**Kick-off: mobile cobot welding cell**

Small fabrication shops are short of welders, and their batches of 10 to 200 parts don't justify a fixed robot bay. We'll offer them a MIG/MAG welding cell on a wheeled cart, with a six-axis collaborative arm and a work table. Each cell is built to one customer's order, about 50 a year.

**Arm.** Payload is 10 kg and reach 1,300 mm. The first two axes turn at 120°/s and the other four at 180°/s. The tool flange is ISO 9409-1-50-4-M6. People work beside it, so ISO 10218-1 applies.

**Table.** At least 900 x 750 mm, 900 to 1,150 mm above the floor, carrying 2,220 N when the cell is parked. Customers own 16 mm clamping tools for a 50 mm grid. Welding current must not return through the cart or the arm.

**Welding.** Up to 250 A, with 1.2 mm wire from 15 kg S300 spools. The operator changes a spool from one side without tools. The torch has a Euro plug and a keyed 30 mm shank. The site gives 400 V three-phase through a 32 A plug; the cell is rated at 11 kW.

**Moving it.** With its pendant in place the cart passes a 1,100 mm opening. It is at most 1,800 mm long, hoses and their plugs aside, and at most 450 kg with a full spool. It must stand firm on floors that are out by 15 mm, among spatter and grinding dust.

**Money.** The selling price is 58,000 euros, so parts and materials must stay under 30,000 a cell. All tooling together may cost 20,000 euros.

**Us.** We are a sheet-metal and machining shop. Two fitters build each cell, with no crane over the bench.

**Design reasoning**

**What 10 kg at 1,300 mm asks of each axis**

The worst case is the arm held level. Reach to the last axis is 610 + 568 + 123 = 1,301 mm. The flange's face can swing out to 166 mm from J4, so the payload's lever is up to 1,344 mm, and it alone puts 10 x 9.81 x 1.344 = 132 N·m on the shoulder. The links and joints beyond it bring this to about 280 N·m by estimate. The elbow sees 10 x 9.81 x 0.734 = 72 N·m from the payload and about 125 N·m in all. In the wrist, J4 has the longest lever to the flange, 166 mm, so 16 N·m plus the wrist's own weight.

Speed sets the motors. At 120°/s (2.09 rad/s) and 70 % gear efficiency, 900 W gives 900 x 0.7 / 2.09 = 301 N·m. At 180°/s, 640 W gives 143 N·m and 180 W gives 40 N·m. I rate the three sizes at 280, 140 and 40 N·m, with gear peaks of 430, 200 and 70 N·m for speeding up. The shoulder has no steady margin, but the next gear size would make the arm heavier and the base wider.

**One joint in three sizes**

A complete bought arm can take half of the 30,000 euros or more, so we build the joints and buy their gears, motors, brakes, encoders and bearings. J1 and J2 share one size, J3 has its own, and J4 to J6 share the smallest.

Planetary gears are cheaper, but one arc minute of play is 0.38 mm at full reach, and a few of them would miss a seam laid with 1.2 mm wire. Strain-wave gears of 100:1 have almost no play and a hollow middle. With the flexspline held, the ratio is 101. Each gear includes a crossed roller bearing that carries the next link. The power-off brakes hold 6.5 x 101 = 656 N·m at the shoulder, 323 at the elbow and 61 at the wrist.

A boss on each motor casing centres the gear and is turned in one chucking with the front bearing's seat. The wave generator therefore runs true without adjustment.

**Eight castings on a 20,000 euro tooling budget**

The arm needs five cast shapes: three housings, the upper arm and the forearm. That leaves 4,000 euros a shape at most, which pays for a pattern and core box but not for a die. They are sand cast in A356, with walls of 4 to 5 mm, and machined only at their ends. The upper arm's waist, Ø113.5 with a 4.5 mm wall, has a section modulus of 40,400 mm³, so 430 N·m gives 11 MPa, about a fifth of A356's fatigue strength. The foundry sets that wall, not strength.

The caps are printed in ASA and painted, because three moulds would not fit the budget either. Links meet in spigots held by radial countersunk screws, sixteen M4 at the shoulder, under a silicone band. A ring of axial bolts would need an outside flange that catches hoses and fingers.

**Where the arm and the table stand**

Bolting the arm to the table would shorten the cart, but would put the arm on the welding return. I give the arm its own seat at the rear, on the centre line, its axis 297 mm behind the table.

The seat is a 24 mm steel plate welded between two bearers of 40 x 40 x 3 tube. It is faced after welding and stands 1 mm above the 3 mm deck, through a cut-out, so the base never rests on thin sheet. If each bearer took half of 430 N·m in bending, its stress would be 215,000 / 4,860 = 44 MPa, against a yield of 235; its welds' fatigue is still to be worked out.

The frame is welded from the same tube, because that is our trade; bolted aluminium profile costs more and its joints can slip. Four swivel casters move it. They carry about 95 kg each on a level floor. On an uneven one, two diagonal casters can take nearly everything, about 190 kg each, so all four are rated at 200 kg; the usual 150 kg would fall 40 kg short, and larger wheels would raise the cart. That leaves 10 kg on an estimated mass, evenly shared; if weighing finds more, stronger casters are needed. The cell must be rolled slowly and with its table empty. For welding, four M12 feet are screwed down; they reach 20 mm below the wheels' level. They stand 265 mm either side of the centre line, so the cell's weight resists tipping with 345 x 9.81 x 0.265 = 897 N·m. The arm's peak takes 430 of it, and a full load on the table's edge 2,220 x 0.16 = 355. An emergency stop must still be worked out: it pushes sideways at shoulder height, and its brakes can put about 656 N·m on the shoulder instead of 430. If the sum passes 897, the feet must stand wider.

**A table that carries current and a cart that doesn't**

The table is a 10 mm S235 plate, 850 x 1,020 mm, with 285 reamed 16 mm holes. Its top stays bare and a 35 mm² lead runs from a lug beneath it straight to the welder.

Four threaded posts set its height. Their feet stand on 3 mm phenolic pads, and insulating sleeves and shims isolate the screws. The pendant stand is isolated from the deck in the same way: it passes 5 mm from the table's edge, and an overhanging workpiece could bridge that gap. If one post took the whole 2,220 N, its 13.2 mm relief would see 16 MPa. A ribbed, thinner table would be lighter, but ribs would block clamps from below.

**Behind the panels**

The welder has the right-hand bay and the switchgear and controller the left, with a sheet wall between them. The wire feeder and spool stand at the rear left, behind a door whose 520 x 440 mm opening passes the 300 mm spool. A wing-knob latch and a hand nut on the hub need no tools. A fan blows filtered air into the control bay, and both doors have foam seals.

The walls, panels and doors are laser-cut DC01 of 1.5 and 2 mm. They need no tooling, so a customer's change costs only a new cutting file.

**Wires inside, hose outside**

Two power wires and a bus cable run through the joints' hollow shafts, 21, 17 and 12 mm in bore. Rubber grips at both ends of each shaft keep twist away from the plugs. Moves are planned within 1,300 W, or 27 A at 48 V, so the power connectors up to the elbow's inlet are rated for 30 A or more.

The 20 mm torch hose can't pass a 12 mm wrist. It runs outside through two printed guides and hangs in a free loop behind the cart. That limits J1 to 120° each way and J6 to between -100° and +180°.

A safety relay opens two contactors in series, the brake supply and the welder's stop input. Emergency stops on the front, the left side and the pendant drop it; without the first, someone at the front panel would have to reach round the corner. A keyed switch selects automatic or teach mode, and teaching needs the pendant's enabling switch.

**Building and servicing it**

The frame is welded and coated, then fitted with its equipment, deck and table. Meanwhile each joint is built on the bench as a unit that one fitter can lift. The arm goes up from the base outward, with wires led through each joint before its cap closes. Three screws and a cap give access to any drive board.

**Check against the brief**

- Reach: met, 1,301 mm to the last axis. Payload: not shown, with an estimated 280 N·m needed against 280 rated; to be tested. A load whose centre lies beyond the flange is missed, with nothing over for it: the shoulder's mean torque over a work cycle must be worked out, and above 280 N·m it needs the next gear size.
- Speeds: met for each axis alone by the motor sums above; joint moves that would take over 1,300 W are slowed.
- Flange: met in its bolt circle, threads, recess and pin hole. Missed outside: the face is Ø85 and must be stepped down to the standard's Ø63. ISO 10218-1: missed so far, and to be assessed on the first cell. In automatic mode nothing yet stops the arm for a person within reach; laser scanners on the safety relay must do so, at a distance worked out from its stopping time. The front panel lies within that distance, so the start and reset buttons must move outside it.
- Table size, height and grid: met, 850 x 1,020 mm, top at 1,018 mm, 16 mm holes at 50 mm.
- Table load: the posts hold it. The plate, weakened by its holes, may sag about 2 mm under the full load spread evenly, and more if it stands in the middle; to be tested, and the plate thickened if that spoils the seams.
- Return current kept off cart and arm: met at the posts, pendant stand and torch by pads, sleeves and an insulated torch body; insulation to be measured at all three.
- 250 A: not shown. Welder and torch are rated for just that, and their duty cycles must be checked against the customer's arc time. S300 spools, Euro plug and keyed shank: met. Spool change without tools: met, apart from the key if the door is locked.
- 11 kW: met by estimate. The arc takes 250 A x 26.5 V = 6.6 kW, about 7.8 kW at the plug, and the controls at most 1.8 kW.
- Width: met, about 955 mm over the pendant, with the arm turned to the front. Length: met, about 1,576 mm from isolator knob to Euro socket.
- Mass: estimated at 345 to 380 kg with a full spool; to be weighed.
- Floor out by 15 mm: met, with 20 mm of foot travel; standing firm in an emergency stop awaits the tipping sum.
- Dust and spatter: filters and seals are to be tested.
- Cost: not costed. Own joints, sand castings, printed caps and laser-cut sheet serve it, but parts and tooling must both be priced before release.
- Two fitters, no crane: missed for the table and the welded frame. The table weighs about 64 kg, or 32 kg each, and the frame over 100 kg, so both need a lifting trolley.

Some weak spots remain. With J6 upright the torch tip reaches about 1.28 m from J1, while the table's front corners lie 1.38 m away, so there the torch must lean outward. The arm relies on stored turn counts. J1 and J6 need hard stops just outside their limits, or a lost count could tear off the torch hose. Such stops must catch the arm at full speed, so the energy of its swing has to be worked out first. The moved start button needs an emergency stop of its own beside it. The elbow's motor plug runs at 98 % of its continuous rating at rated torque, so it must pass a heat test or give way to a 30 A one.

**An arm that can't yet notice its welder**

The model that follows has no scanners, no hard stops, and no start, reset and emergency stop buttons outside the scanners' distance. These, the flange's step to Ø63, the fatigue of the bearers' welds, the pricing, the tipping sum and the torque sum for the shoulder's gear hold up its release; the torch and its holder weigh far less than 10 kg, but the brief asks for 10 kg.

design.py (build123d, millimetres) builds the pieces and their assembly, and ends with product, the parts list, where each made piece names the folder of its shop programs. Its other words: bodies: what moves as one, the first standing still; joins: how the copies of a body hold; joints: a tree, each at 0 in the pose drawn; couples: gears, screws, belts and cables; cables: drawn only; order: each copy with the way it comes from, and how far; show: about six seconds of the product at work; carries: the load of its use; yearly: how many are made in a year; spec: the ratings, loads, sizes and flows of such a product; drives: what moves each axis; tools: tool points with their payload. Part 1 of 6:

FILE: design.py
"""Mobile MIG/MAG welding cell: a six-axis collaborative arm (10 kg, 1,300 mm) on a steel cart."""

import functools
import math
from dataclasses import dataclass

from build123d import *


# ---------------------------------------------------------------- standard sizes
PITCH = {2: 0.4, 2.5: 0.45, 3: 0.5, 4: 0.7, 5: 0.8, 6: 1, 8: 1.25, 10: 1.5, 12: 1.75, 16: 2}
CLEARANCE = {2: 2.4, 2.5: 2.9, 3: 3.4, 4: 4.5, 5: 5.5, 6: 6.6, 8: 9, 10: 11}
CAP_HEAD = {2: (3.8, 1.5), 2.5: (4.5, 2), 3: (5.5, 2.5), 4: (7, 3), 5: (8.5, 4), 6: (10, 5), 8: (13, 6)}  # ISO 4762: head, key
BUTTON_HEAD = {3: (5.7, 1.65, 2), 4: (7.6, 2.2, 2.5), 5: (9.5, 2.75, 3), 6: (10.5, 3.3, 4), 8: (14, 4.4, 5)}  # ISO 7380: head, height, key
SUNK_KEY, SUNK_HEAD, SUNK_HEIGHT = {3: 2, 4: 2.5, 10: 6}, 2.24, 0.62  # ISO 10642: key; head and height in diameters
THIN_NUT = {12: (18, 6), 16: (24, 8)}  # ISO 4035: across flats, height
CLINCH = {3: (4.2, 6.3, 1.5)}  # self-clinching nuts: hole, body, height
RIVET_NUT_D, RIVET_NUT_HEAD, RIVET_NUT_L, RIVET_NUT_THREAD = 9, 10, 12.5, 7  # M6 with a flush head, as set
STUD_FLANGE, STUD_L, GLAND_L, GLAND_NUT = 1, 10, 10, 6  # M4 earth stud; thread and nut of a cable gland
TAPPING_D, TAPPING_L, TAPPING_HEAD = 4.2, 16, (8, 3.1)  # ISO 7049
BEARINGS = {6802: (15, 24, 5), 6804: (20, 32, 7), 6805: (25, 37, 7), 6806: (30, 42, 7), 6808: (40, 52, 7)}
PILOT_PLAY, GLUE_PLAY, PRESS, BEARING_PRESS = 0.04, 0.04, 0.05, 0.01  # on the diameter, all on the shaft
LARGE_PILOT, LARGE_PILOT_PLAY = 80, 0.1  # play of the spigots from this diameter on
SEAT_PLAY, DOWEL_FIT = 0.025, 0.02  # H7 bearing seats in aluminium; dowel holes are reamed this much under where they hold, and over where they locate
WASHER, SPRING_WASHER = (8.4, 16, 1.6), (6.4, 14, 1.5)  # ISO 7089 M8, and DIN 6796 M6 pressed flat: bore, outside, thickness
SNAP_T, SNAP_W, SNAP_GROOVE, SNAP_DEPTH = 1.5, 2.3, 1.6, 0.7  # lugless snap rings (SW on shafts, SB in bores) and their grooves
LEAD_IN = 0.5

# ---------------------------------------------------------------- cart
CART_W, CART_L, FRAME_BOTTOM, FRAME_TOP = 850, 1500, 105, 932
TUBE, TUBE_WALL, TUBE_R = 40, 3, 4
POST_X, POST_Y, MID_Y = (CART_W - TUBE) / 2, (CART_L - TUBE) / 2, 145
INNER_X, INNER_Y = POST_X - TUBE / 2, POST_Y - TUBE / 2
LOW_Z, HIGH_Z, SHELF_Z = FRAME_BOTTOM + TUBE / 2, FRAME_TOP - TUBE / 2, 646  # centre lines of the rails
LOW_TOP, HIGH_BOTTOM, SHELF_TOP = LOW_Z + TUBE / 2, HIGH_Z - TUBE / 2, SHELF_Z + TUBE / 2
BAY_END, REAR_START = MID_Y - TUBE / 2, MID_Y + TUBE / 2
MID_Z, SIDE_MID_Z, REAR_MID_Y = (LOW_Z + HIGH_Z) / 2, (LOW_Z + SHELF_Z) / 2, (MID_Y + POST_Y) / 2
DECK_T, FLOOR_T, PANEL_T, SHEET_GAP, PANEL_HOLE = 3, 2, 1.5, 1, 7.5
EDGE_BREAK = 0.3  # on the open edges of the large sheets and plates; cut by their programs and left undrawn
DECK_TOP, FLOOR_TOP = FRAME_TOP + DECK_T, LOW_TOP + FLOOR_T
DECK_SCREW_Y = (-235, 360, 470, 580)
ARM_Y, ARM_PLATE_W, ARM_PLATE_T, ARM_PLATE_STOCK = 572, 230, 24, 25
ARM_SEAT, ARM_PLATE_GAP = DECK_TOP + 1, 3  # its faced top stands through the deck
CORNER_PLATE, CORNER_PLATE_T = (200, 240), 10
CASTER_X, CASTER_Y, CASTER_PLATE, CASTER_HOLES, CASTER_TRAIL, WHEEL_D, WHEEL_W = 340, 660, (100, 85, 3), (80, 60), 25, 75, 30  # plate to EN 12532
CASTER_TURNS = (245, 245, 280, 280)  # the way each wheel trails: front left, front right, rear right, rear left
FOOT_X, FOOT_Y, FOOT_D, FOOT_STEM, FOOT_STEM_Z = 265, 548, 100, 12, (48, 125)
PLATE_BOTTOM = FRAME_BOTTOM - CORNER_PLATE_T
CORNERS = ((-1, -1), (1, -1), (1, 1), (-1, 1))

TABLE_L, TABLE_T, TABLE_TOP, TABLE_Y, TABLE_POST_SPAN = 1020, 10, 1018, -235, 832
TABLE_HOLE, TABLE_HOLE_SINK, TABLE_GRID, TABLE_HOLES = 16, 17, 50, (15, 19)  # system 16 clamping holes, reamed H8
TABLE_POST_D, TABLE_POST_THREAD, TABLE_POST_STUD, TABLE_POST_RELIEF = 24, 16, 28, 4
POST_FOOT, POST_FOOT_T, POST_FOOT_SCREWS = (36, 72), 8, 52
POST_PAD_T, POST_PAD_RIM, POST_WELL = 3, 2, 22  # pads, shims, bushes and air insulate the table from the earthed frame
POST_CLAMP, POST_CLAMP_T, POST_CLAMP_R = (32, 18), 5, 4  # it spreads a screw's 7 kN over 500 mm2 of the shim, 14 MPa
BUSH_BORE, BUSH_D, BUSH_L, BUSH_HOLE = 6.2, 8, 13, 8.5  # shorter than pad, foot and shim together, so it takes no load
POST_FOOT_Z = DECK_TOP + POST_PAD_T
POST_SEAT = POST_FOOT_Z + POST_FOOT_T + THIN_NUT[TABLE_POST_THREAD][1] + TABLE_POST_RELIEF + 1
TABLE_POST_L = TABLE_TOP - TABLE_T - POST_SEAT
RETURN_LUG = (-240, 250)  # welding return under the table

SWITCH_PLATE, SWITCH_PLATE_AT, SWITCH_SCREWS, SWITCH_WINDOW = (320, 190), (-210, 774), (150, 86), (270, 154)
ISOLATOR_AT, BUTTONS_AT, BUTTON_PITCH, PILOT_HOLE = (-281, 770), (-140, 794), (72, 70), 22.3  # IEC 60947-5-1 panel holes
ISOLATOR_BODY, ISOLATOR_SHAFT, ISOLATOR_SHAFT_L = (50, 55, 45), 6, 28
FRONT_STOP_AT = (-224, 826)  # on the switch plate, clear of the isolator's turning knob
PILOT_KEY, PILOT_KEY_REACH = 3.2, 24.1 - PILOT_HOLE / 2  # their keyway, which keeps the isolator from turning
INLET_AT, FAN_AT, OUTLET_FILTER_AT = (-580, 300), (-430, 260), (-120, 780)  # left side, y and z; the air leaves through the control door
STOP_AT, MODE_AT, RELEASE_AT, PENDANT_SOCKET_AT = ((85, z) for z in (845, 760, 690, 620))  # left side, between the two doors
INLET_HOLE, INLET_SCREWS, FAN_HOLE, FAN_SCREWS = 58, 60, 114, 105  # IEC 60309 inlet and 120 mm fan
FILTER, FILTER_T, MAT_T, MAT_R, LOUVRE, LOUVRE_PITCH, LOUVRES = 126, 14, 6, 30, (88, 7), 10, 9
GAS_AT, GAS_THREAD = (100, 250), 16  # rear side, x and z
DOORS = {  # left side: centre (y, z), opening, and its turn (0: hinged at the rear, 180: at the front)
    "Door": ((435, 380), (520, 440), 0), "Control door": ((-290, 652), (640, 444), 180)}
DOOR_LAP, DOOR_T, DOOR_GAP, DOOR_SEAL_W, DOOR_SEAL_T = 12, 2, 2, 9, 3
TOOLING_EDGE = 13  # a door's two tooling holes lie inside its seal and under its hinges
HINGE_L, HINGE_LEAF, HINGE_RISE, HINGE_PIN, HINGE_GAP, HINGE_SPAN = 60, 22, 6, 6, 6.5, 360
LATCH_THREAD, LATCH_EDGE, LATCH_L, LATCH_SQUARE, CAM_T, CAM_W, CAM_REACH = 20, 25, 12, 6, 3, 14, 33
GROMMET_BORE, GROMMET_HOLE, GROMMET_RIM = 44, 52, 60  # they pass the welding leads' plugs and lug
RETURN_HOLE, DECK_SOCKET_AT = (RETURN_LUG[0], 330), (-340, 330)  # through the deck, behind the table and its spatter
POWER_GLAND_AT, SIGNAL_GLAND_AT, STOP_GLAND_AT = ((105, z) for z in (405, 360, 315))  # in the divider
ARM_GLAND_AT = (DECK_SOCKET_AT[0], 800)  # in the control wall
POWER_GLAND, SIGNAL_GLAND, DECK_SOCKET_THREAD, BULKHEAD_PLAY = 20, 16, 20, 0.5  # threads of 1.5 pitch
POWER_CABLE, SIGNAL_CABLE = 12, 6
EARTH_STUDS = {  # place on the inner face and the lug's turn
    "Divider": (-650, 380, 0), "Left panel": (650, 410, 180), "Front panel": (-330, 600, 0), "Switch plate": (-115, -58, 0), "Deck": (-220, -640, 0), "Control door": (-270, 150, 90)}

WELDER, WELDER_AT, WELDER_FEET, UNIT_FOOT = (230, 565, 362), (260, -238), (170, 410), 11
WELD_PIN, WELD_PIN_L, WELD_SOCKET_L, WELD_SOCKET_BODY, WELD_PLUG_L, WELD_LEAD = 13, 24, 7, (20, 22), 70, 14  # EN 60974-12 couplers for 35 to 50 mm2
WELD_LEAD_Z, WELDER_OUTLETS = 133, (-55, 15)  # above the floor; plus and minus on the welder's back, wired to the two on its front
WELDER_PORTS = {  # a gland and three plugs on its back: x, z, diameter, length
    "mains": (-60, POWER_GLAND_AT[1] - FLOOR_TOP, 24, 16), "signal": (-90, SIGNAL_GLAND_AT[1] - FLOOR_TOP, 18, 30), "stop": (-90, STOP_GLAND_AT[1] - FLOOR_TOP, 18, 30),
    "feeder": (WELDER_OUTLETS[0], WELD_LEAD_Z + 45, 18, 30)}
CONTROLLER, CONTROLLER_AT, CONTROLLER_FEET = (160, 360, 400), (-265, -90), (110, 300)
FEEDER, FEEDER_AT, FEEDER_FLANGE, FEEDER_FEET = (240, 220, 250), (-270, 625), (160, 296, 3), (130, 270)  # it lies along the cart, its rolls toward the door
FEEDER_SOCKET_X, FEEDER_PORTS = -25, {"gas": (-85, GAS_AT[1] - FLOOR_TOP, 14, 20), "control": (25, WELD_LEAD_Z + 15, 18, 30)}  # on its inner side, as on the welder
EURO_D, EURO_L, EURO_THREAD, EURO_THREAD_L, EURO_PLUG_L = 46, 20, 33, 14, 170  # Euro torch connector, through the rear panel
SPOOL_D, SPOOL_W, SPOOL_BORE, SPOOL_PLAY, SPOOL_RIM, SPOOL_AT = 300, 100, 52, 0.4, 14, (-280, 226)  # EN ISO 544 S300 spool
WIRE_D, WIRE_Y, WIRE_Z = 1.2, 40, SPOOL_AT[1] - SPOOL_D / 2 + SPOOL_RIM  # the wire's line from the spool through the rolls to the Euro socket
ROLL_D, ROLL_W, ROLL_PITCH = 30, 24, 50
LID, LID_AT, LID_T, LID_LAP, LID_KNUCKLE, LID_PIN = 150, (-30, 110), 3, 10, (8, 60), 4  # over the rolls, wholly within the door's opening
GEAR_PLATE, GEAR_PLATE_T, GEAR_PLATE_Z, GEAR_PLATE_SCREWS = (901, 440), 2, 660, 380  # electrical plate
RAIL_L, RAIL_AT, RAIL_W, RAIL_H = 480, (60, 90), 35, 7.5  # EN 60715 top hat rail
SUPPLY, SUPPLY_AT, SUPPLY_FEET = (278, 127, 83), (150, -130), (220, 90)
SHUNT, SHUNT_AT, SHUNT_FEET = (100, 70, 40), (-260, 90), (70, 40)
RAIL_UNITS = {  # place on the rail; width, height, depth
    "Earth terminal": (223, (30, 60, 47)), "Welder breaker": (180, (54, 85, 70)), "Control breaker": (125, (36, 85, 70)), "Control supply": (70, (40, 125, 113)),
    "Arm fuses": (39, (16, 80, 60)), "Contactor": (5, (45, 77, 86)), "Safety relay": (-115, (45, 100, 115)), "Terminal strip": (-175, (70, 60, 47))}
CONTACTOR_PITCH = 60

TABLET, PENDANT_Y, PENDANT_Z, PENDANT_TILT, PENDANT_REACH = (255, 168, 12), -15, 1050, 8, 46
STAND_W, STAND_T, STAND_R, STAND_FOOT, STAND_STANDOFF, STAND_SCREWS, MOUNT_SCREWS = 60, 5, 5, 50, 10, 36, (26, 70)
CRADLE_W, CRADLE_T, CRADLE_R, CRADLE_UP, CRADLE_DOWN, CRADLE_LIP, CRADLE_GAP = 200, 3, 3, 50, 97, 20, 22
MOUNT_PLATE = 6
STAND_PAD = (43, 64)  # insulates the stand from the deck, and ends flush with the deck's edge
TABLET_LENS, TABLET_LENS_AT = 14, (-62, 109)
SCREEN, SCREEN_SHIFT, PENDANT_STOP_AT, ENABLING_AT = (136, 217), 13, (-55, -111), -20  # the side toward the operator
COIL_AT, COIL_R, COIL_PITCH, COIL_TURNS, PENDANT_PLUG_L = (-480, 190, 935), 22, 8, 28, 45  # the pendant's lead, 4 m drawn out

# ---------------------------------------------------------------- arm
SHOULDER_HEIGHT, UPPER_ARM, FOREARM = 184, 610, 568
POSE = (221.4, 179.5, -102.4, 191, -81, 141)  # each output flange against its housing, J1 to J6
RUNNING_GAP, BAND_SEAT, BAND_T, BAND_GRIP, LEDGE = 1, 1, 1.4, 0.3, 4
CLOCK_PIN, CLOCK_PIN_L, CLOCK_PIN_OUT, CLOCK_PLAY = 4, 8, 2.5, 0.1
HEAD_SINK, CAP_HEAD_SINK = 0.15, 0.45
SEAM_DRAW = 0.1  # a seam's countersinks lie this much deeper in the socket than their threads, so the cones draw the faces together
GASKET_T, GASKET_GAP, GASKET_W, DUST_RING_T = 1.5, 1, 3, 1.2  # foam under the caps, felt in the running gaps
ZERO_MARK, ZERO_MARK_BACK = 2, 4  # a dot on each housing, to which the next link's clocking notch is set for mastering
CAP_WALL, CAP_SCREW_ANGLES, CAP_SCREW_ROW, TAB_W, TAB_T, TAB_PLAY = 2.5, (60, 180, 300), 7.5, 10, 4.8, 0.2  # screws and tabs
O_RING, O_RING_SEAT, SEAL_W, SNAP_ROOM, SPRING_GAP, BEARING_LIP, SHIELD_FLANGE, SHIELD_SPIGOT = 1.5, 1.2, 5, 1.8, 1, 1.5, 5, 4.5
GEAR_BOSS, MOTOR_PLAY, ROTOR_SEAT_PLAY = 3, 0.02, 0.01  # the casing's boss in the gear; these H6 fits keep the wave generator within 0.03 of the gear's axis
SHIELD_PRESS = 0.02  # the end shield's spigot is a light press, which its four standoffs draw home
SET_SCREW, SET_SCREW_L, RING_HUB_WALL, RING_HUB_L, RING_FLAT = 2, 4, 4, 3, 0.4  # the encoder rings' hubs, and the flat on the cable tube
PAD_T = 7  # thermal pad between drive board and carrier
V_RING_W, V_RING_H, V_RING_GRIP, V_RING_LIP = 4, 6, 0.35, 0.6
FLAT_DEPTH, FLAT_ROOM = 0.9, 0.12  # each flat of the rotor shaft lies this far under a hub's: the round centres, the flats only drive
CARRIER_T, SPACER_L, BOARD_T, STANDOFF_STUD, HEAD_T = 3, 6, 1.6, 10, 2.5
WAVE_PRESS_L, WAVE_FLATS, WAVE_LEAD = 8, 13, 1  # the wave generator slides on, its flats are 4 deep in mesh, and only then does it grip
GRIP_L, GRIP_COLLAR, GRIP_SQUEEZE, BRIDGE_T, BRIDGE_W = 6, 2, 0.6, 2, 8  # a rubber grip holds the harness at each end of a cable tube
BUS_WIRE, LANE_GAP, HARNESS_WAVES, HARNESS_BEND = 2.2, 1, 6, 3  # the strands lie side by side, in waves, and bend round so many diameters
LEAD_SLOT, LEAD_NOTCH_R, MOTOR_LEAD_ANGLE, BRAKE_LEAD_ANGLE, ENCODER_LEAD_ANGLE = 12, 2.5, 100, 205, 270
GEAR_RATIO = 101  # 100:1 gear with the flexspline held


@dataclass(frozen=True)
class Connector:
    """A keyed header with its plug in it. It reaches from its pins' place on the board to the end of its solder cups or crimps."""
    piece: str
    pins: int
    pitch: float
    length: float
    width: float
    reach: float
    hole: float = 0


PH2, PH4, PH5 = (Connector(piece, pins, 2, 2 * pins + 2, 4.5, 9) for piece, pins in (("Signal plug", 2), ("Encoder plug", 4), ("Bus plug", 5)))  # 2 A
XT30 = Connector("Power plug", pins=2, pitch=5, length=10.2, width=5.2, reach=16, hole=2.7)  # 15 A continuous
MR30 = Connector("Motor plug", pins=3, pitch=3.5, length=11.7, width=5.2, reach=16, hole=1.9)  # 15 A continuous
XT60 = Connector("Power plug 32", pins=2, pitch=7.2, length=15.5, width=8.1, reach=29, hole=4.5)  # 30 A continuous
MR60 = Connector("Motor plug 32", pins=3, pitch=6.5, length=21, width=8.1, reach=29, hole=4.5)  # 30 A continuous
XT60PW = Connector("Elbow power plug", pins=2, pitch=7.2, length=15.5, width=8.4, reach=29, hole=2.7)  # 30 A continuous; it lies flat under the elbow's low cap
HEADER_BACK, HEADER_CORNER, SOLDER_CUP, PLUG_DRAW = 2, 4, 4.5, 8  # the XT60PW behind its pins, its plug's cups, and the way to draw that plug
ANCHOR_SPAN, ANCHOR_AT, ANCHOR_SLOT, ANCHOR_TAB = 13.5, 6, (1.7, 0.6), (0.4, 1.2)  # its two soldered anchors
PLUGS = {17: {  # on the drive board of each size: centre in board radii, turn, connector
    "edge power": ((0.68, 0.22), 90, XT30), "edge bus": ((0.7, -0.24), 90, PH5),
    "centre power": ((-0.7, 0.22), 90, XT30), "centre bus": ((0.24, -0.7), 0, PH5),
    "motor": ((-0.12, 0.68), 0, MR30), "brake": ((-0.66, -0.24), 90, PH2), "encoder": ((-0.18, -0.66), 0, PH4)}}
PLUGS[25] = {**PLUGS[17], "edge power": ((0.75, 0.31), 0, XT60PW), "edge bus": ((0.52, -0.33), 90, PH5)}
PLUGS[32] = {name: (centre, turn, {XT30: XT60, MR30: MR60}.get(kind, kind)) for name, (centre, turn, kind) in PLUGS[17].items()}


def pilot_play(d):
    return LARGE_PILOT_PLAY if d >= LARGE_PILOT else PILOT_PLAY


@dataclass(frozen=True)
class Socket:
    """The end of a link that takes the next one's spigot, with radial screws under a band. z = 0 is its face, and z points in."""
    outside: float
    bore: float
    depth: float
    screw: int
    count: int

    band = property(lambda k: {3: 9, 4: 11.5}[k.screw])  # wide enough to cover screws that keep clear of the rim
    row = property(lambda k: {3: 5, 4: 6.5}[k.screw])
    screw_length = property(lambda k: {3: 8, 4: 10}[k.screw])
    seat = property(lambda k: k.outside - 2 * BAND_SEAT)
    spigot = property(lambda k: k.bore - pilot_play(k.bore))
    throat = property(lambda k: k.bore - 2 * LEDGE)


SHOULDER_SOCKET = Socket(150, 140, 14, 4, 16)
ELBOW_SOCKET = Socket(120, 111, 19, 4, 10)
ARM_SOCKET = Socket(118, 110, 14, 3, 16)
WRIST_SOCKET = Socket(90, 82, 11, 3, 8)


@dataclass(frozen=True)
class JointSize:
    """A size of joint. Its pieces share one origin, where the barrel's axis (z, toward the output) meets the branch's (x)."""
    gear: int
    # housing and cap
    belly: float
    front_d: float
    cap_d: float
    front: float
    back: float
    reach: float
    cap_near: float
    cap_far: float
    blend: float
    cap_edge: float
    wall: float
    branch: Socket
    output: Socket
    # strain wave gear with its crossed roller bearing
    ring_d: float
    ring_t: float
    ring_circle: float
    gear_l: float
    out_d: float
    out_circle: float
    wave_d: float
    bolt: int
    bolts: int
    ring_bolt_l: float
    out_bolt_l: float
    recess: float
    # motor
    casing_d: float
    casing_flange: float
    stator_d: float
    rotor_d: float
    stack: float
    coil: float
    bearing: int
    shaft_end: float
    shaft_bore: float
    screw: float
    # brake, encoders and wiring
    brake_d: float
    brake_l: float
    brake_screw_l: float
    encoder_d: float
    tube_bearing: int
    tube_bore: float
    wire: float
    tube_wire: float

    # stations along the axis, from the output to the cap
    flange_z = property(lambda s: s.front + RUNNING_GAP)
    mouth_z = property(lambda s: s.flange_z + s.output.depth)
    out_z = property(lambda s: s.flange_z + s.recess)
    wave_z = property(lambda s: s.out_z + O_RING_SEAT - V_RING_H)
    gear_z = property(lambda s: s.out_z - s.gear_l)
    seat_z = property(lambda s: s.gear_z - s.casing_flange)
    web_z = property(lambda s: s.seat_z - 2 * s.casing_flange)
    boss_z = property(lambda s: s.gear_z + GEAR_BOSS)
    seal_z = property(lambda s: s.boss_z - O_RING_SEAT - SEAL_W)
    snap_z = property(lambda s: s.seal_z - SNAP_ROOM)
    snap_groove = property(lambda s: (s.snap_z + SNAP_T - SNAP_GROOVE, s.snap_z + SNAP_T))
    front_bearing_z = property(lambda s: s.snap_z - BEARINGS[s.bearing][2])
    floor_z = property(lambda s: s.front_bearing_z - BEARING_LIP)
    stack_top = property(lambda s: s.floor_z - 1 - s.coil)
    stack_z = property(lambda s: s.stack_top - s.stack)
    shield_top = property(lambda s: s.stack_z - s.coil - 1)
    casing_z = property(lambda s: s.shield_top - SHIELD_SPIGOT)
    rear_bearing_z = property(lambda s: s.shield_top - BEARINGS[s.bearing][2])
    shield_z = property(lambda s: s.casing_z - SHIELD_FLANGE)
    brake_z = property(lambda s: s.shield_z - s.brake_l)
    hub_z = property(lambda s: s.brake_z - 0.5)
    shaft_z = property(lambda s: s.hub_z - 4)
    track_z = property(lambda s: s.shaft_z - 3)
    carrier_top = property(lambda s: s.track_z - 1 - HEAD_T)
    carrier_z = property(lambda s: s.carrier_top - CARRIER_T)
    tube_z = property(lambda s: s.carrier_top - 1 - BEARINGS[s.tube_bearing][2])
    board_top = property(lambda s: s.carrier_z - SPACER_L)
    board_z = property(lambda s: s.board_top - BOARD_T)
    bridge_z = property(lambda s: s.board_z - SPACER_L - BRIDGE_T)
    # diameters that follow from the others
    ring_pilot = property(lambda s: s.ring_d - pilot_play(s.ring_d))
    post_circle = property(lambda s: (s.casing_d + s.stator_d) / 2)
    board_d = property(lambda s: s.post_circle + 2 * s.screw + 2)
    board_hole = property(lambda s: s.tube_bore + 2)
    rotor_seat = property(lambda s: BEARINGS[s.bearing][0] + 3)
    lip_d = property(lambda s: BEARINGS[s.bearing][0] + 5)
    flange_o_ring = property(lambda s: s.wave_d + 4)
    tube_end = property(lambda s: BEARINGS[s.tube_bearing][0])
    ring_hub = property(lambda s: s.tube_end + 2 * RING_HUB_WALL)
    carrier_boss = property(lambda s: BEARINGS[s.tube_bearing][1] + SEAT_PLAY + 5)
    brake_circle = property(lambda s: s.brake_d - 2 * s.screw - 1)
    wire_way = property(lambda s: s.board_d / 2 + 1.2 + s.wire / 2)
    lane = property(lambda s: s.tube_wire + LANE_GAP)
    seam = property(lambda s: Plane((0, 0, (s.cap_near + s.cap_far) / 2 - s.back), x_dir=(s.belly, 0, s.cap_near - s.cap_far), z_dir=(s.cap_far - s.cap_near, 0, s.belly)))
    socket_at = property(lambda s: Pos(s.reach, 0, 0) * Rot(0, -90, 0))

    def radius(s, z):
        """The crowned outside of the barrel."""
        known = ((s.front, s.front_d / 2), (BELLY_Z, s.belly / 2), (-s.back, s.cap_d / 2))
        return sum(r * math.prod((z - b) / (a - b) for b, _ in known if b != a) for a, r in known)


BELLY_Z = 15
SIZE_32 = JointSize(
    32, belly=155, front_d=151, cap_d=136, front=86, back=110, reach=102, cap_near=20, cap_far=84, blend=10, cap_edge=6, wall=5, branch=SHOULDER_SOCKET, output=SHOULDER_SOCKET,
    ring_d=142, ring_t=24, ring_circle=132, gear_l=42, out_d=110, out_circle=100, wave_d=80, bolt=5, bolts=12, ring_bolt_l=40, out_bolt_l=14, recess=3,
    casing_d=118, casing_flange=6, stator_d=104, rotor_d=66, stack=30, coil=7, bearing=6808, shaft_end=36, shaft_bore=28, screw=3,
    brake_d=92, brake_l=20, brake_screw_l=25, encoder_d=64, tube_bearing=6805, tube_bore=21, wire=3.4, tube_wire=3.4)
SIZE_25 = JointSize(
    25, belly=123, front_d=120, cap_d=111, front=68, back=80, reach=76, cap_near=11, cap_far=75, blend=6, cap_edge=5, wall=4.5, branch=ARM_SOCKET, output=ELBOW_SOCKET,
    ring_d=110, ring_t=22, ring_circle=102, gear_l=37, out_d=85, out_circle=77, wave_d=62, bolt=4, bolts=12, ring_bolt_l=35, out_bolt_l=12, recess=10,
    casing_d=92, casing_flange=5, stator_d=80, rotor_d=50, stack=23, coil=5, bearing=6806, shaft_end=27, shaft_bore=22, screw=3,
    brake_d=72, brake_l=12, brake_screw_l=18, encoder_d=50, tube_bearing=6804, tube_bore=17, wire=2.8, tube_wire=2.2)
SIZE_17 = JointSize(
    17, belly=94, front_d=91, cap_d=86, front=62, back=93, reach=60, cap_near=12, cap_far=76, blend=5, cap_edge=5, wall=4, branch=WRIST_SOCKET, output=WRIST_SOCKET,
    ring_d=80, ring_t=19, ring_circle=74, gear_l=32, out_d=60, out_circle=54, wave_d=42, bolt=3, bolts=8, ring_bolt_l=30, out_bolt_l=10, recess=3,
    casing_d=66, casing_flange=4, stator_d=55, rotor_d=36, stack=22, coil=5, bearing=6805, shaft_end=22, shaft_bore=17, screw=2.5,
    brake_d=52, brake_l=14, brake_screw_l=20, encoder_d=40, tube_bearing=6802, tube_bore=12, wire=2.2, tube_wire=2.2)

BASE_H, BASE_D, BASE_RIM, BASE_FLARE = SHOULDER_HEIGHT - SIZE_32.flange_z, 204, 18, 60
BASE_CIRCLE, BASE_POCKET, BASE_POCKET_R, BASE_POCKET_WALL, BASE_DOWEL = 170, 30, 10, 76, 8  # four M8 and two dowels on 170
BASE_DOWEL_L, BASE_DOWEL_IN, BASE_DOWEL_DEPTH, BASE_SLOT = 24, 14, 12, 10  # one dowel stands in a hole, the other in a slot
BASE_PLUG_Z, BASE_PLUG_FACE, BASE_PLUG_POCKET, BASE_PLUG_THREAD = 34, 80, 42, 20

UPPER_TUBE_L = UPPER_ARM - SIZE_32.reach - SIZE_25.reach
UPPER_WAIST, UPPER_WAIST_AT, UPPER_ROWS, LINK_WALL, SPIGOT_WALL = 113.5, (265, 305), ((60, 142), (140, 125), (210, 116)), 4.5, 7
UPPER_CLAMP_AT, UPPER_CLAMP_W, UPPER_CLAMP_EARS = 285, 30, 84
FORE_OFFSET, ELBOW_L, ELBOW_EDGE, FORE_BLEND, FORE_END = 66, 124, 14, 3, FOREARM - SIZE_17.reach
ELBOW_DOME = 2.5  # draft on the closed end
FORE_ROOT, FORE_WAIST, FORE_WAIST_AT = 84, 77, (200, 280)
FORE_CLAMP_AT, FORE_CLAMP_W, FORE_CLAMP_EARS = 262, 22, 57
CLAMP_T, CLAMP_EAR_T, GUIDE_EAR_T, CLAMP_GAP, CLAMP_SCREW_EDGE, HOSE_D, HOSE_EYE, HOSE_MOUTH, HOSE_STANDOFF = 5, 5, 9, 2, 8, 20, 28, 16, 40  # eye

# ---------------------------------------------------------------- tool, along J6 from the tool flange's seam
FLANGE_L, FLANGE_END_D, FLANGE_WALL_Z, FLANGE_ROOM = 48, 85, 34, 66
ISO_CIRCLE, ISO_RECESS, ISO_RECESS_L, ISO_PIN = 50, 31.5, 6, 6  # ISO 9409-1-50-4-M6
TOOL_PORT_Z, TOOL_PORT_THREAD, TEACH_ANGLE, TOOL_SOCKET_ANGLE = 24, 12, 5, 240
TOOL_BOARD_D, TOOL_BOARD_CIRCLE, TOOL_BOARD_Z, TOOL_BOARD_TURN = 52, 42, FLANGE_WALL_Z - SPACER_L - BOARD_T, -60
TOOL_PLUGS = {"supply": (-16, 10.5, 0), "bus end": (10.5, 1.5, 0), "button": (18, 12, 90), "socket": (12, -12, 0)}  # on the board: x, y, turn
LYING_PLUGS = {"supply": (10, 21, 5.2), "bus end": (6, -8.5, 4.8)}  # XT30PW and angled PH, mated: width, reach from the pins to the leads, height
SUPPLY_PINS = ((2.5, 0, 1.9), (5.5, 10, 1))  # the XT30PW's contacts and anchors, a pair of each: x, y, hole
TOOL_LOOP, TOOL_LOOP_Z = 7.5, 20  # the strands turn about this far beyond their plugs, so the flange can be held aside to plug them
ADAPTER_D, ADAPTER_L, SENSOR_D, SENSOR_L, NOSE_D, NOSE_L, SENSOR_CIRCLE, SENSOR_PILOT = 82, 15, 72, 63, 68, 14, 58, 30
SENSOR_Z = FLANGE_L + ADAPTER_L
HUB_D, HUB_L, HUB_Z, HUB_SCREWS = 44, 16, SENSOR_Z + SENSOR_L + NOSE_L, 24
HUB_SPIGOT, HUB_SPIGOT_L, HUB_PIN_AT, HUB_PIN_OUT = 12, 3, (18, 30), 4  # spigots on both ends of the spacer, and its pin's radius and angle
TOOL_PIN_OUT, SENSOR_PIN_ANGLE, TORCH_KEYWAY = 3, 180, 10  # the clocking pins of sensor, clamp and torch
SENSOR_SLOT, SENSOR_SLOT_DEPTH = 6, 4  # the sensor's pin stands in a radial slot of the adapter, so only its spigot centres it
BRACKET_Z, BRACKET_W, BRACKET_R, BRACKET_POCKET_DEPTH = HUB_Z + HUB_L, 26, 8, 3
BRACKET_T, BRACKET_H, BRACKET_LEG = 28, 105, (54, 72)
BRACKET = ((-20, 0), (52, 0), (BRACKET_LEG[1], 30), (BRACKET_LEG[1], BRACKET_H), (BRACKET_LEG[0], BRACKET_H), (BRACKET_LEG[0], 78), (30, BRACKET_T), (-20, BRACKET_T))
BRACKET_POCKET, BRACKET_POCKET_R, BRACKET_HOLE = ((36, 7), (49, 7), (66, 33), (66, 84), (36, 22)), 3.5, (3, 12)
TORCH_X, BLOCK_BACK, BLOCK_FRONT, BLOCK_W, BLOCK_L, BLOCK_SLOT, BLOCK_SLOT_PLAY, BLOCK_GAP = 104, 48, 128, 48, 38, 3, 0.1, 1
BLOCK_Z, BLOCK_FOOT_SCREWS, BLOCK_CAP_SCREWS, TORCH_SHANK = BRACKET_Z + BRACKET_H - BLOCK_SLOT, 13, (38, 20), 30
BLOCK_EDGE, BLOCK_CAP_EDGE = 1, 4
TORCH_BODY_D, TORCH_BODY_Z, TORCH_BOOT_Z, NECK_D, NECK_CORNER, NECK_ANGLE, NECK_R = 44, 142, -12, 19, 400, 22, 80
NOZZLE_D, NOZZLE_START, NOZZLE_END = 24, 37, 108


# ================================================================ features that many pieces share
def ring_of(diameter, count, z=0, start=0, down=False):
    """Places on a bolt circle."""
    return [Pos(0, 0, z) * Rot(0, 0, start + k * 360 / count) * Pos(diameter / 2, 0, 0) * Rot(180 * down, 0, 0) for k in range(count)]


def radial(radius, z, angle):
    """A place on a barrel, facing outward."""
    return Rot(0, 0, angle) * Pos(radius, 0, z) * Rot(0, 90, 0)


def rectangle_of(size, x=0, y=0, z=0, down=False):
    return [Pos(x + i * size[0] / 2, y + j * size[1] / 2, z) * Rot(180 * down, 0, 0) for i, j in CORNERS]


def facing(way, *points):
    return [Plane(p, z_dir=way).location for p in points]


def lifted(places, by):
    return [place * Pos(0, 0, by) for place in places]


def broken(points):
    """The corners of a section; (r, z, c) is chamfered by c."""
    out = []
    for before, p, after in zip(points[-1:] + points[:-1], points, points[1:] + points[:1]):
        if len(p) == 2:
            out.append(p)
        else:
            out += [tuple(p[i] + (q[i] - p[i]) * p[2] / math.dist(p[:2], q[:2]) for i in (0, 1)) for q in (before, after)]
    return out


def spun(points, mode=Mode.ADD):
    """Revolves a section (r, z) about z."""
    with BuildSketch(Plane.XZ) as section:
        Polygon(*broken(list(points)), align=None)
    return revolve(section.sketch, Axis.Z, mode=mode)


def revolved(points):
    with BuildPart() as part:
        spun(points)
    return part.part


def sleeve(bore, outside, z0, z1, mode=Mode.ADD):
    return spun([(bore / 2, z0), (outside / 2, z0), (outside / 2, z1), (bore / 2, z1)], mode)


def slab(size, x=0, y=0, z=0, mode=Mode.ADD):
    """A box that stands on z."""
    with Locations((x, y, z)):
        return Box(*size, align=(Align.CENTER, Align.CENTER, Align.MIN), mode=mode)


def pegs(places, d, length, mode=Mode.ADD):
    with Locations(*places):
        Cylinder(d / 2, length, align=(Align.CENTER, Align.CENTER, Align.MIN), mode=mode)


def hexagon(flats, z, height, mode=Mode.ADD):
    with BuildSketch(Plane.XY.offset(z)) as outline:
        RegularPolygon(flats / 2, 6, major_radius=False)
    extrude(outline.sketch, height, mode=mode)


@dataclass
class Drilling:
    """Like holes. Each place lies on the face, with z pointing out of it; depth is that of the full diameter."""
    places: list
    d: float
    depth: float
    tap: float = 0
    tap_depth: float = 0
    pitch: float = 0
    sink: float = 0
    counterbore: tuple = ()
    ream: bool = False

    def section(h):
        r, mouth = (h.tap or h.d) / 2, [((h.tap or h.d) / 2, 1)]
        if h.sink:
            mouth = [(h.sink / 2 + 1, 1), (r, r - h.sink / 2)]
        if h.counterbore:
            mouth = [(h.counterbore[0] / 2, 1), (h.counterbore[0] / 2, -h.counterbore[1]), (r, -h.counterbore[1])]
        thread = [(r, -h.tap_depth), (h.d / 2, -h.tap_depth)] if h.tap else []
        return [(0, 1), *mouth, *thread, (h.d / 2, -h.depth), (0, -h.depth - 0.3 * h.d)]


def tapped(places, d, depth, through=False, pitch=0):
    p = pitch or PITCH[d]
    depth += 2.2 * p * through
    return Drilling(places, round(round((d - p) * 20) / 20, 2), depth + 2 * p, tap=d, tap_depth=depth, pitch=pitch)


def cleared(places, screw, depth, **mouth):
    return Drilling(places, CLEARANCE[screw], depth + 0.5, **mouth)


def reamed(places, d, depth):
    return Drilling(places, d, depth, ream=True)


def drill(holes):
    for pattern in holes:
        tool = revolved(pattern.section())
        with Locations(*pattern.places):
            add(tool, mode=Mode.SUBTRACT)


def threads(places, d, depth, male=False, pitch=0):
    """The threads of a bought unit, as the product lists them."""
    return [{"male": male, "d": d, "pitch": pitch or PITCH[d], "from": list(p.position), "to": list((p * Pos(0, 0, -depth)).position)} for p in places]


# ================================================================ standard parts
def make_cap_screw(d, length):
    head, key = CAP_HEAD[d]
    with BuildPart() as screw:
        spun([(0, -length), (d / 2, -length, d / 10), (d / 2, 0), (head / 2, 0), (head / 2, d, d / 10), (0, d)])
        hexagon(key, d, -d / 2, Mode.SUBTRACT)
    return screw.part


def make_button_screw(d, length):
    head, height, key = BUTTON_HEAD[d]
    with BuildPart() as screw:
        with BuildSketch(Plane.XZ):
            with BuildLine():
                Polyline((0.35 * d, height), (0, height), (0, -length), (d / 2, -length), (d / 2, 0), (head / 2, 0), (head / 2, 0.15 * height))
                RadiusArc((head / 2, 0.15 * height), (0.35 * d, height), -d)
            make_face()
        revolve(axis=Axis.Z)
        hexagon(key, height, -0.6 * height, Mode.SUBTRACT)
    return screw.part


def make_sunk_screw(d, length):
    with BuildPart() as screw:
        spun([(0, -length), (d / 2, -length, d / 10), (d / 2, -SUNK_HEIGHT * d), (SUNK_HEAD * d / 2, 0), (0, 0)])
        hexagon(SUNK_KEY[d], 0, -0.4 * d, Mode.SUBTRACT)
    return screw.part


def make_set_screw():
    with BuildPart() as screw:
        spun([(0, -SET_SCREW_L), (SET_SCREW / 2, -SET_SCREW_L, 0.25), (SET_SCREW / 2, 0), (0, 0)])
        hexagon(0.9, 0, -1.5, Mode.SUBTRACT)
    return screw.part


def make_washer(bore, outside, thickness):
    with BuildPart() as washer:
        sleeve(bore, outside, 0, thickness)
    return washer.part


def make_snap_ring(d, in_bore):
    """As it sits in its groove."""
    root = d + 2 * SNAP_DEPTH * (1 if in_bore else -1)
    with BuildPart() as ring:
        sleeve(*((root - 2 * SNAP_W, root) if in_bore else (root, root + 2 * SNAP_W)), 0, SNAP_T)
        slab((2 * SNAP_W + 4, 0.3 * d if in_bore else 2, SNAP_T), x=root / 2, mode=Mode.SUBTRACT)
    return ring.part


def make_tapping_screw():
    r, (head, height) = TAPPING_D / 2, TAPPING_HEAD
    with BuildPart() as screw:
        spun([(0, -TAPPING_L), (r, -TAPPING_L, 1), (r, 0), (head / 2, 0), (head / 2, height, 1.4), (0, height)])
        for size in ((4.4, 1, 2), (1, 4.4, 2)):
            slab(size, z=height - 2, mode=Mode.SUBTRACT)
    return screw.part


def make_thin_nut(d):
    with BuildPart() as nut:
        hexagon(THIN_NUT[d][0], 0, THIN_NUT[d][1])
        Hole(d / 2)
    return nut.part


def make_dowel(d, length):
    return revolved([(0, 0), (d / 2, 0, d / 10), (d / 2, length, d / 10), (0, length)])


def make_insert():
    return revolved([(1.5, -4), (2, -4), (2, 0), (1.5, 0)])


def make_clinch_nut(d):
    hole, body, height = CLINCH[d]
    return revolved([(d / 2, -0.9), (hole / 2, -0.9), (hole / 2, 0), (body / 2, 0), (body / 2, height), (d / 2, height)])


def make_nylon_nut():
    with BuildPart() as nut:
        hexagon(7, 0, 3.2)
        spun([(0, 3.2), (3.3, 3.2), (2.8, 5), (0, 5)])
        Hole(2)
    return nut.part


def make_rivet_nut():
    r, head, thread = RIVET_NUT_D / 2, RIVET_NUT_HEAD / 2, RIVET_NUT_THREAD - RIVET_NUT_L  # the fold behind the wall is left out
    return revolved([(3, -RIVET_NUT_L), (r, -RIVET_NUT_L, LEAD_IN), (r, r - head), (head, 0), (3.6, 0), (3.6, thread), (3, thread)])


def make_earth_stud():
    return revolved([(0, 0), (4, 0), (4, STUD_FLANGE), (2, STUD_FLANGE), (2, STUD_L, 0.4), (0, STUD_L)])


def make_gland(thread, cable):
    with BuildPart() as gland:
        hexagon(thread + 4, 0, 4)
        spun([(0, -GLAND_L), (thread / 2, -GLAND_L), (thread / 2, 7), (thread / 2 + 2, 7), (thread / 2 + 2, thread + 6, 3), (0, thread + 6)])
        Hole(cable / 2)
    return gland.part


def make_gland_nut(thread):
    with BuildPart() as nut:
        hexagon(thread + 5, 0, GLAND_NUT)
        Hole(thread / 2)
    return nut.part


def make_bearing_ring(number, outer):
    bore, outside, width = BEARINGS[number]
    r, ball, gap, rim = bore / 2 + 0.16 * (outside - bore), width / 4, 0.05 * outer, (outside if outer else bore) / 2
    race = [(r + gap, 0), (r + gap, width / 2 - ball), (r + gap + ball, width / 2), (r + gap, width / 2 + ball), (r + gap, width)]  # the balls go with the inner ring
    return revolved([(rim, 0, 0.3), *race, (rim, width, 0.3)])


# ================================================================ the seam between two links
def seam_screws(socket, radius):
    return [radial(radius, socket.row, (k + 0.5) * 360 / socket.count) for k in range(socket.count)]


def socket_holes(socket, at):
    places = [at * Pos(0, 0, SEAM_DRAW) * p for p in seam_screws(socket, socket.seat / 2)]
    return [cleared(places, socket.screw, (socket.seat - socket.bore) / 2, sink=SUNK_HEAD * socket.screw + 2 * HEAD_SINK)]


def spigot_holes(socket, at, through=False):
    grip = socket.screw_length + HEAD_SINK - (socket.seat - socket.bore) / 2
    taps = tapped([at * p for p in seam_screws(socket, socket.spigot / 2)], socket.screw, SPIGOT_WALL if through else math.ceil(grip + 1.5 * PITCH[socket.screw]), through)
    return [taps, reamed([at * radial(socket.spigot / 2, socket.row, 0)], CLOCK_PIN - DOWEL_FIT, SPIGOT_WALL + 1 if through else CLOCK_PIN_L - CLOCK_PIN_OUT)]


def notch_depth(socket):
    return socket.row + CLOCK_PIN / 2 + 0.3


def socket_cut(socket):
    """What is machined away for a socket: the bore, the band's seat and the notch for the clocking pin."""
    with BuildPart() as cut:
        spun([(0, -1), (socket.bore / 2 + LEAD_IN + 1, -1), (socket.bore / 2, LEAD_IN), (socket.bore / 2, socket.depth), (0, socket.depth)])
        sleeve(socket.seat, socket.outside + 6, -1, socket.band)
        slab((12, CLOCK_PIN + CLOCK_PLAY, notch_depth(socket) + 1), x=socket.bore / 2 + 2, z=-1)
    return cut.part


def make_band(socket):
    """The silicone band over a seam's screws."""
    with BuildPart() as band:  # the sleeve is 3 % under this size, and is drawn and cut here as stretched on, a little into its seat
        sleeve(socket.seat - 2 * BAND_GRIP, socket.seat + 2 * BAND_T, 0, socket.band)
    return band.part


# ================================================================ joint housing and cap
def crown(s, z0, z1, inset=0):
    """The barrel's curve from z0 to z1."""
    middle = (z0 + z1) / 2
    return Bezier((s.radius(z0) - inset, z0), (2 * s.radius(middle) - (s.radius(z0) + s.radius(z1)) / 2 - inset, middle), (s.radius(z1) - inset, z1))


def barrel(s, z0, z1, inset=0, edge=0):
    with BuildPart() as body:
        with BuildSketch(Plane.XZ) as section:
            with BuildLine():
                curve = crown(s, z0, z1, inset)
                Polyline(curve @ 1, (0, z1), (0, z0), curve @ 0)
            make_face()
            if edge:
                fillet(section.vertices().sort_by_distance(curve @ 0)[0], edge)
        revolve(axis=Axis.Z)
    return body.part.rotate(Axis.Z, 140)

@functools.cache
def housing_skin(s, stock=0):
    """Barrel and branch, blended; stock lengthens all three ends."""
    with BuildPart() as skin:
        add(barrel(s, -s.back - stock, s.front + stock))
        with BuildSketch(Plane((0, 0, 0), x_dir=(0, 0, -1), z_dir=(1, 0, 0))):
            Circle(s.branch.outside / 2)
        extrude(amount=s.reach + stock)
        fillet([e for e in skin.edges().filter_by(GeomType.BSPLINE) if e.bounding_box().size.Y > 1], s.blend)
    return skin.part


def cap_screw_z(s, angle):
    x = s.radius(s.seam.origin.Z) * math.cos(math.radians(angle))
    return round(s.seam.origin.Z - x * (s.cap_far - s.cap_near) / s.belly + CAP_SCREW_ROW, 1)


def pad_radius(s, angle):
    """The straight land inside the housing, on which one of the cap's tabs lies."""
    return round(s.radius(cap_screw_z(s, angle) - 2 * CAP_SCREW_ROW) - s.wall - 0.4, 1)


def sector(r0, r1, z0, z1, angle, width):
    sweep_angle = math.degrees(width / r1)
    with BuildPart() as part:
        with BuildSketch(Plane.XZ):
            Polygon((r0, z0), (r1, z0), (r1, z1), (r0, z1), align=None)
        revolve(axis=Axis.Z, revolution_arc=sweep_angle)
    return part.part.rotate(Axis.Z, angle - sweep_angle / 2)


@functools.cache
def housing_room(s, past=1):
    """The cored room: the barrel behind the gear's web, and the branch up to the gear's wall."""
    with BuildPart() as room:
        add(barrel(s, -s.back - past, s.web_z, s.wall))
        with BuildPart() as branch:
            with BuildSketch(Plane((0, 0, 0), x_dir=(0, 0, -1), z_dir=(1, 0, 0))):
                Circle(s.branch.throat / 2)
            extrude(amount=s.reach + past)
            sleeve(0, s.ring_d + 2 * s.wall - 1, s.web_z, s.front, Mode.SUBTRACT)
        for angle in CAP_SCREW_ANGLES:
            add(sector(pad_radius(s, angle), s.belly / 2, -s.back - past - 1, cap_screw_z(s, angle) + CAP_SCREW_ROW, angle, TAB_W + 5), mode=Mode.SUBTRACT)
    return room.part


def gear_bore_section(s):
    return [(0, s.web_z - 1), (s.casing_d / 2 + 0.5, s.web_z - 1), (s.casing_d / 2 + 0.5, s.seat_z), (s.ring_d / 2, s.seat_z),
            (s.ring_d / 2, s.front - LEAD_IN), (s.ring_d / 2 + LEAD_IN + 1, s.front + 1), (0, s.front + 1)]


def cap_screws(s):
    return [radial(s.radius(cap_screw_z(s, a)), cap_screw_z(s, a), a) * Rot(0, 0, 90) for a in CAP_SCREW_ANGLES]


def housing_holes(s):
    return [tapped(ring_of(s.ring_circle, s.bolts, s.seat_z, 180 / s.bolts), s.bolt, s.seat_z - s.web_z, through=True), *socket_holes(s.branch, s.socket_at),
            cleared(lifted(cap_screws(s), 0.5), 3, s.wall + 3, sink=SUNK_HEAD * 3 + 2 * (CAP_HEAD_SINK + 0.5)),
            Drilling([radial(s.radius(s.front - ZERO_MARK_BACK), s.front - ZERO_MARK_BACK, 180)], ZERO_MARK, 0.5)]


def make_housing(s):
    with BuildPart() as housing:
        add(housing_skin(s))
        split(bisect_by=s.seam, keep=Keep.TOP)
        add(housing_room(s), mode=Mode.SUBTRACT)
        spun(gear_bore_section(s), Mode.SUBTRACT)
        add(s.socket_at * socket_cut(s.branch), mode=Mode.SUBTRACT)
        drill(housing_holes(s))
    return housing.part


def cap_inserts(s):
    return [radial(pad_radius(s, a) - TAB_PLAY, cap_screw_z(s, a), a) for a in CAP_SCREW_ANGLES]


def make_cap(s):
    with BuildPart() as cap:
        add(barrel(s, -s.back, BELLY_Z, edge=s.cap_edge))
        with BuildPart(mode=Mode.SUBTRACT) as room:
            add(barrel(s, CAP_WALL - s.back, BELLY_Z + 1, CAP_WALL, s.cap_edge - CAP_WALL))
            for angle in CAP_SCREW_ANGLES:  # a rib under each tab
                add(sector(pad_radius(s, angle) - TAB_PLAY - TAB_T, s.belly / 2, -s.back, BELLY_Z + 2, angle, TAB_W + 2), mode=Mode.SUBTRACT)
        split(bisect_by=s.seam.offset(-GASKET_GAP), keep=Keep.BOTTOM)
        for angle in CAP_SCREW_ANGLES:
            outer, z = pad_radius(s, angle) - TAB_PLAY, cap_screw_z(s, angle)
            add(sector(outer - TAB_T, outer, z - 2 * CAP_SCREW_ROW, z + TAB_W / 2, angle, TAB_W))
        pegs(lifted(cap_inserts(s), -TAB_T - 1), 4, TAB_T + 1.1, Mode.SUBTRACT)
    return cap.part


def seam_point(s, angle, inset):
    """Where the barrel, less inset, meets the cap's seam; in the seam's own plane."""
    spot = s.seam.origin
    for _ in range(6):
        flat_way = Vector(s.radius(spot.Z) - inset, 0).rotate(Axis.Z, angle)
        spot = Vector(flat_way.X, flat_way.Y, s.seam.origin.Z - flat_way.X * (s.cap_far - s.cap_near) / s.belly)
    return tuple(s.seam.to_local_coords(spot))[:2]


def seam_outline(s, inset, arcs=16):
    with BuildLine() as outline:
        for k in range(arcs):
            ThreePointArc(*(seam_point(s, (k + part) * 360 / arcs, inset) for part in (0, 0.5, 1)))
    return outline.wire()


def make_cap_gasket(s):
    """Stuck on the housing's seam, and squeezed by a third under the cap's rim."""
    rim, eye = (Face(seam_outline(s, inset)) for inset in (0, GASKET_W))
    with BuildPart() as gasket:
        with BuildSketch():
            add(rim)
            add(eye, mode=Mode.SUBTRACT)
        extrude(amount=GASKET_T)
    return gasket.part


def make_dust_ring(s):
    """Stuck on the housing's front; the next link's face runs on it."""
    with BuildPart() as ring:
        sleeve(max(s.ring_d, s.output.bore) + 2 * LEAD_IN, s.output.seat, 0, DUST_RING_T)
    return ring.part


# ================================================================ inside a joint: made pieces
def posts(s, z, down=True):
    return ring_of(s.post_circle, 4, z, 45, down)


def casing_section(s):
    """The boss that centres the gear and the front bearing's seat are turned in one chucking."""
    seat, stator, flange = (BEARINGS[s.bearing][1] + ROTOR_SEAT_PLAY) / 2, s.stator_d / 2, s.ring_pilot / 2
    boss, groove, floor = (s.casing_d - MOTOR_PLAY) / 2, o_ring_bore(s) / 2 + O_RING, s.boss_z - O_RING_SEAT
    return [(s.casing_d / 2, s.casing_z, LEAD_IN), (s.casing_d / 2, s.seat_z), (flange, s.seat_z, LEAD_IN), (flange, s.gear_z, 0.3), (boss, s.gear_z), (boss, s.boss_z - 0.1, LEAD_IN),
            (groove, s.boss_z - 0.1), (groove, floor), (seat, floor, 0.3), (seat, s.front_bearing_z), (s.lip_d / 2, s.front_bearing_z), (s.lip_d / 2, s.floor_z, 0.3),
            (stator - 1.5, s.floor_z), (stator - 1.5, s.stack_top), (stator, s.stack_top), (stator, s.casing_z, 0.3)]


def casing_holes(s):
    return [cleared(ring_of(s.ring_circle, s.bolts, s.gear_z, 180 / s.bolts), s.bolt, s.casing_flange), tapped(posts(s, s.casing_z), s.screw, STANDOFF_STUD - SHIELD_FLANGE + 1.5)]


def lead_slot_depth(s):
    return SHIELD_SPIGOT + 1 + s.coil


def make_motor_casing(s):
    with BuildPart() as casing:
        spun(casing_section(s))
        sleeve(0, BEARINGS[s.bearing][1] + 2 * SNAP_DEPTH, *s.snap_groove, Mode.SUBTRACT)
        with Locations(Rot(0, 0, MOTOR_LEAD_ANGLE)):  # way out for the phase wires
            slab((16, LEAD_SLOT, lead_slot_depth(s)), x=s.post_circle / 2, z=s.casing_z, mode=Mode.SUBTRACT)
        drill(casing_holes(s))
    return casing.part


def shield_section(s):
    seat, spigot = (BEARINGS[s.bearing][1] + ROTOR_SEAT_PLAY) / 2, (s.stator_d + SHIELD_PRESS) / 2
    return [(s.casing_d / 2, s.shield_z, 0.3), (s.casing_d / 2, s.casing_z, 0.3), (spigot, s.casing_z), (spigot, s.shield_top, LEAD_IN), (seat, s.shield_top, 0.3),
            (seat, s.shield_z + BEARING_LIP), (s.lip_d / 2, s.shield_z + BEARING_LIP), (s.lip_d / 2, s.shield_z)]


def brake_screws(s, z):
    return ring_of(s.brake_circle, 3, z, 0, down=True)


def shield_holes(s):
    return [cleared(posts(s, s.casing_z, down=False), s.screw, SHIELD_FLANGE), tapped(ring_of(s.brake_circle, 3, s.shield_top), s.screw, s.shield_top - s.shield_z, through=True)]


def lead_notch_floor(s):
    return s.stator_d / 2 + 0.3


def make_end_shield(s):
    with BuildPart() as shield:
        spun(shield_section(s))
        with BuildSketch(Plane.XY.offset(s.shield_z)):  # the phase wires lie along this notch while the motor goes through the housing's web
            with Locations(Rot(0, 0, MOTOR_LEAD_ANGLE) * Pos(lead_notch_floor(s), 0)):
                RectangleRounded(20, LEAD_SLOT, LEAD_NOTCH_R, align=(Align.MIN, Align.CENTER))
        extrude(amount=SHIELD_FLANGE, mode=Mode.SUBTRACT)
        drill(shield_holes(s))
    return shield.part


def shaft_section(s):
    end, journal, seat = s.shaft_end / 2, (BEARINGS[s.bearing][0] + BEARING_PRESS) / 2, (s.rotor_seat - GLUE_PLAY) / 2
    collar, land, slip = s.rotor_seat / 2 + 2, end + PRESS / 2, end - PILOT_PLAY / 2
    return [(slip, s.shaft_z, LEAD_IN), (slip, s.shield_z - 0.5), (journal, s.shield_z - 0.5, 0.3), (journal, s.shield_top), (seat, s.shield_top, 0.3),
            (seat, s.stack_top), (collar, s.stack_top, 0.3), (collar, s.floor_z - 1, 0.3), (seat, s.floor_z - 1), (seat, s.front_bearing_z),
            (journal, s.front_bearing_z), (journal, s.boss_z, 0.8), (land, s.boss_z), (land, s.boss_z + WAVE_PRESS_L), (slip, s.boss_z + WAVE_PRESS_L), (slip, s.wave_z, LEAD_IN),
            (s.shaft_bore / 2, s.wave_z, 0.3), (s.shaft_bore / 2, s.shaft_z, 0.3)]


def shaft_flats(s):
    """Where the flats lie: for the brake disc and encoder ring, and for the wave generator."""
    return (s.shaft_z, s.shaft_z + 12), (s.wave_z - WAVE_FLATS - 1, s.wave_z)


def make_rotor_shaft(s):
    with BuildPart() as shaft:
        spun(shaft_section(s))
        sleeve(BEARINGS[s.bearing][0] - 2 * SNAP_DEPTH, s.rotor_seat, *s.snap_groove, Mode.SUBTRACT)
        for z0, z1 in shaft_flats(s):
            for side in (-1, 1):
                slab((4, s.shaft_end, z1 - z0), x=side * (s.shaft_end / 2 - FLAT_DEPTH + 2), z=z0, mode=Mode.SUBTRACT)
    return shaft.part


def output_section(s):
    rim, top = s.output.spigot / 2, s.mouth_z
    groove, floor = s.flange_o_ring / 2 + O_RING, s.out_z + O_RING_SEAT
    return [(rim, s.flange_z, 0.3), (rim, top, 0.8), (s.tube_end / 2, top, 0.3), (s.tube_end / 2, floor, 0.3), (groove, floor), (groove, s.out_z),
            ((s.out_d + PILOT_PLAY) / 2, s.out_z), ((s.out_d + PILOT_PLAY) / 2, s.flange_z, LEAD_IN)]


def output_bolts(s, z):
    return ring_of(s.out_circle, s.bolts, z, 0)


def output_holes(s):
    return [cleared(output_bolts(s, s.mouth_z), s.bolt, s.output.depth - s.recess, counterbore=(CAP_HEAD[s.bolt][0] + 1, s.bolt + 0.5)),
            *spigot_holes(s.output, Pos(0, 0, s.flange_z))]


def make_output_flange(s):
    with BuildPart() as flange:
        spun(output_section(s))
        drill(output_holes(s))
    return flange.part


def tube_section(s):
    body, top = s.tube_end / 2 + 0.5, s.mouth_z
    rear, front, shoulder = (s.tube_end + BEARING_PRESS) / 2, (s.tube_end - GLUE_PLAY) / 2, s.out_z + O_RING_SEAT
    return [(rear, s.tube_z, 0.3), (rear, s.shaft_z - 1), (body, s.shaft_z - 1), (body, shoulder), (front, shoulder), (front, top, 0.3), (s.tube_bore / 2, top, LEAD_IN), (s.tube_bore / 2, s.tube_z, LEAD_IN)]


def make_cable_tube(s):
    """The hollow output shaft: it shields the wires from the rotor and carries the output encoder's ring."""
    with BuildPart() as tube:
        spun(tube_section(s))
        slab((2, s.tube_end, RING_HUB_L), x=RING_FLAT - 1 - s.tube_end / 2, z=s.track_z - RING_HUB_L, mode=Mode.SUBTRACT)  # for the ring's set screw
    return tube.part


def carrier_section(s):
    seat = (BEARINGS[s.tube_bearing][1] + SEAT_PLAY) / 2
    return [(s.carrier_boss / 2, s.tube_z, 0.3), (s.carrier_boss / 2, s.carrier_z), (s.casing_d / 2, s.carrier_z, 0.3), (s.casing_d / 2, s.carrier_top, 0.3),
            (seat - 1.5, s.carrier_top), (seat - 1.5, s.carrier_top - 1), (seat, s.carrier_top - 1), (seat, s.tube_z, 0.3)]


def head_screws(s, z):
    return ring_of(s.encoder_d - 2, 2, z, 0, down=True)


def carrier_holes(s):
    return [cleared(posts(s, s.carrier_z), s.screw, CARRIER_T), cleared(head_screws(s, s.carrier_z), 2, CARRIER_T)]


def make_carrier(s):
    with BuildPart() as carrier:
        spun(carrier_section(s))
        drill(carrier_holes(s))
    return carrier.part


def bridge_at(s):
    """It lies across two of the board's screws, on spacers."""
    return Pos(0, 0, s.bridge_z) * Rot(0, 0, 45)
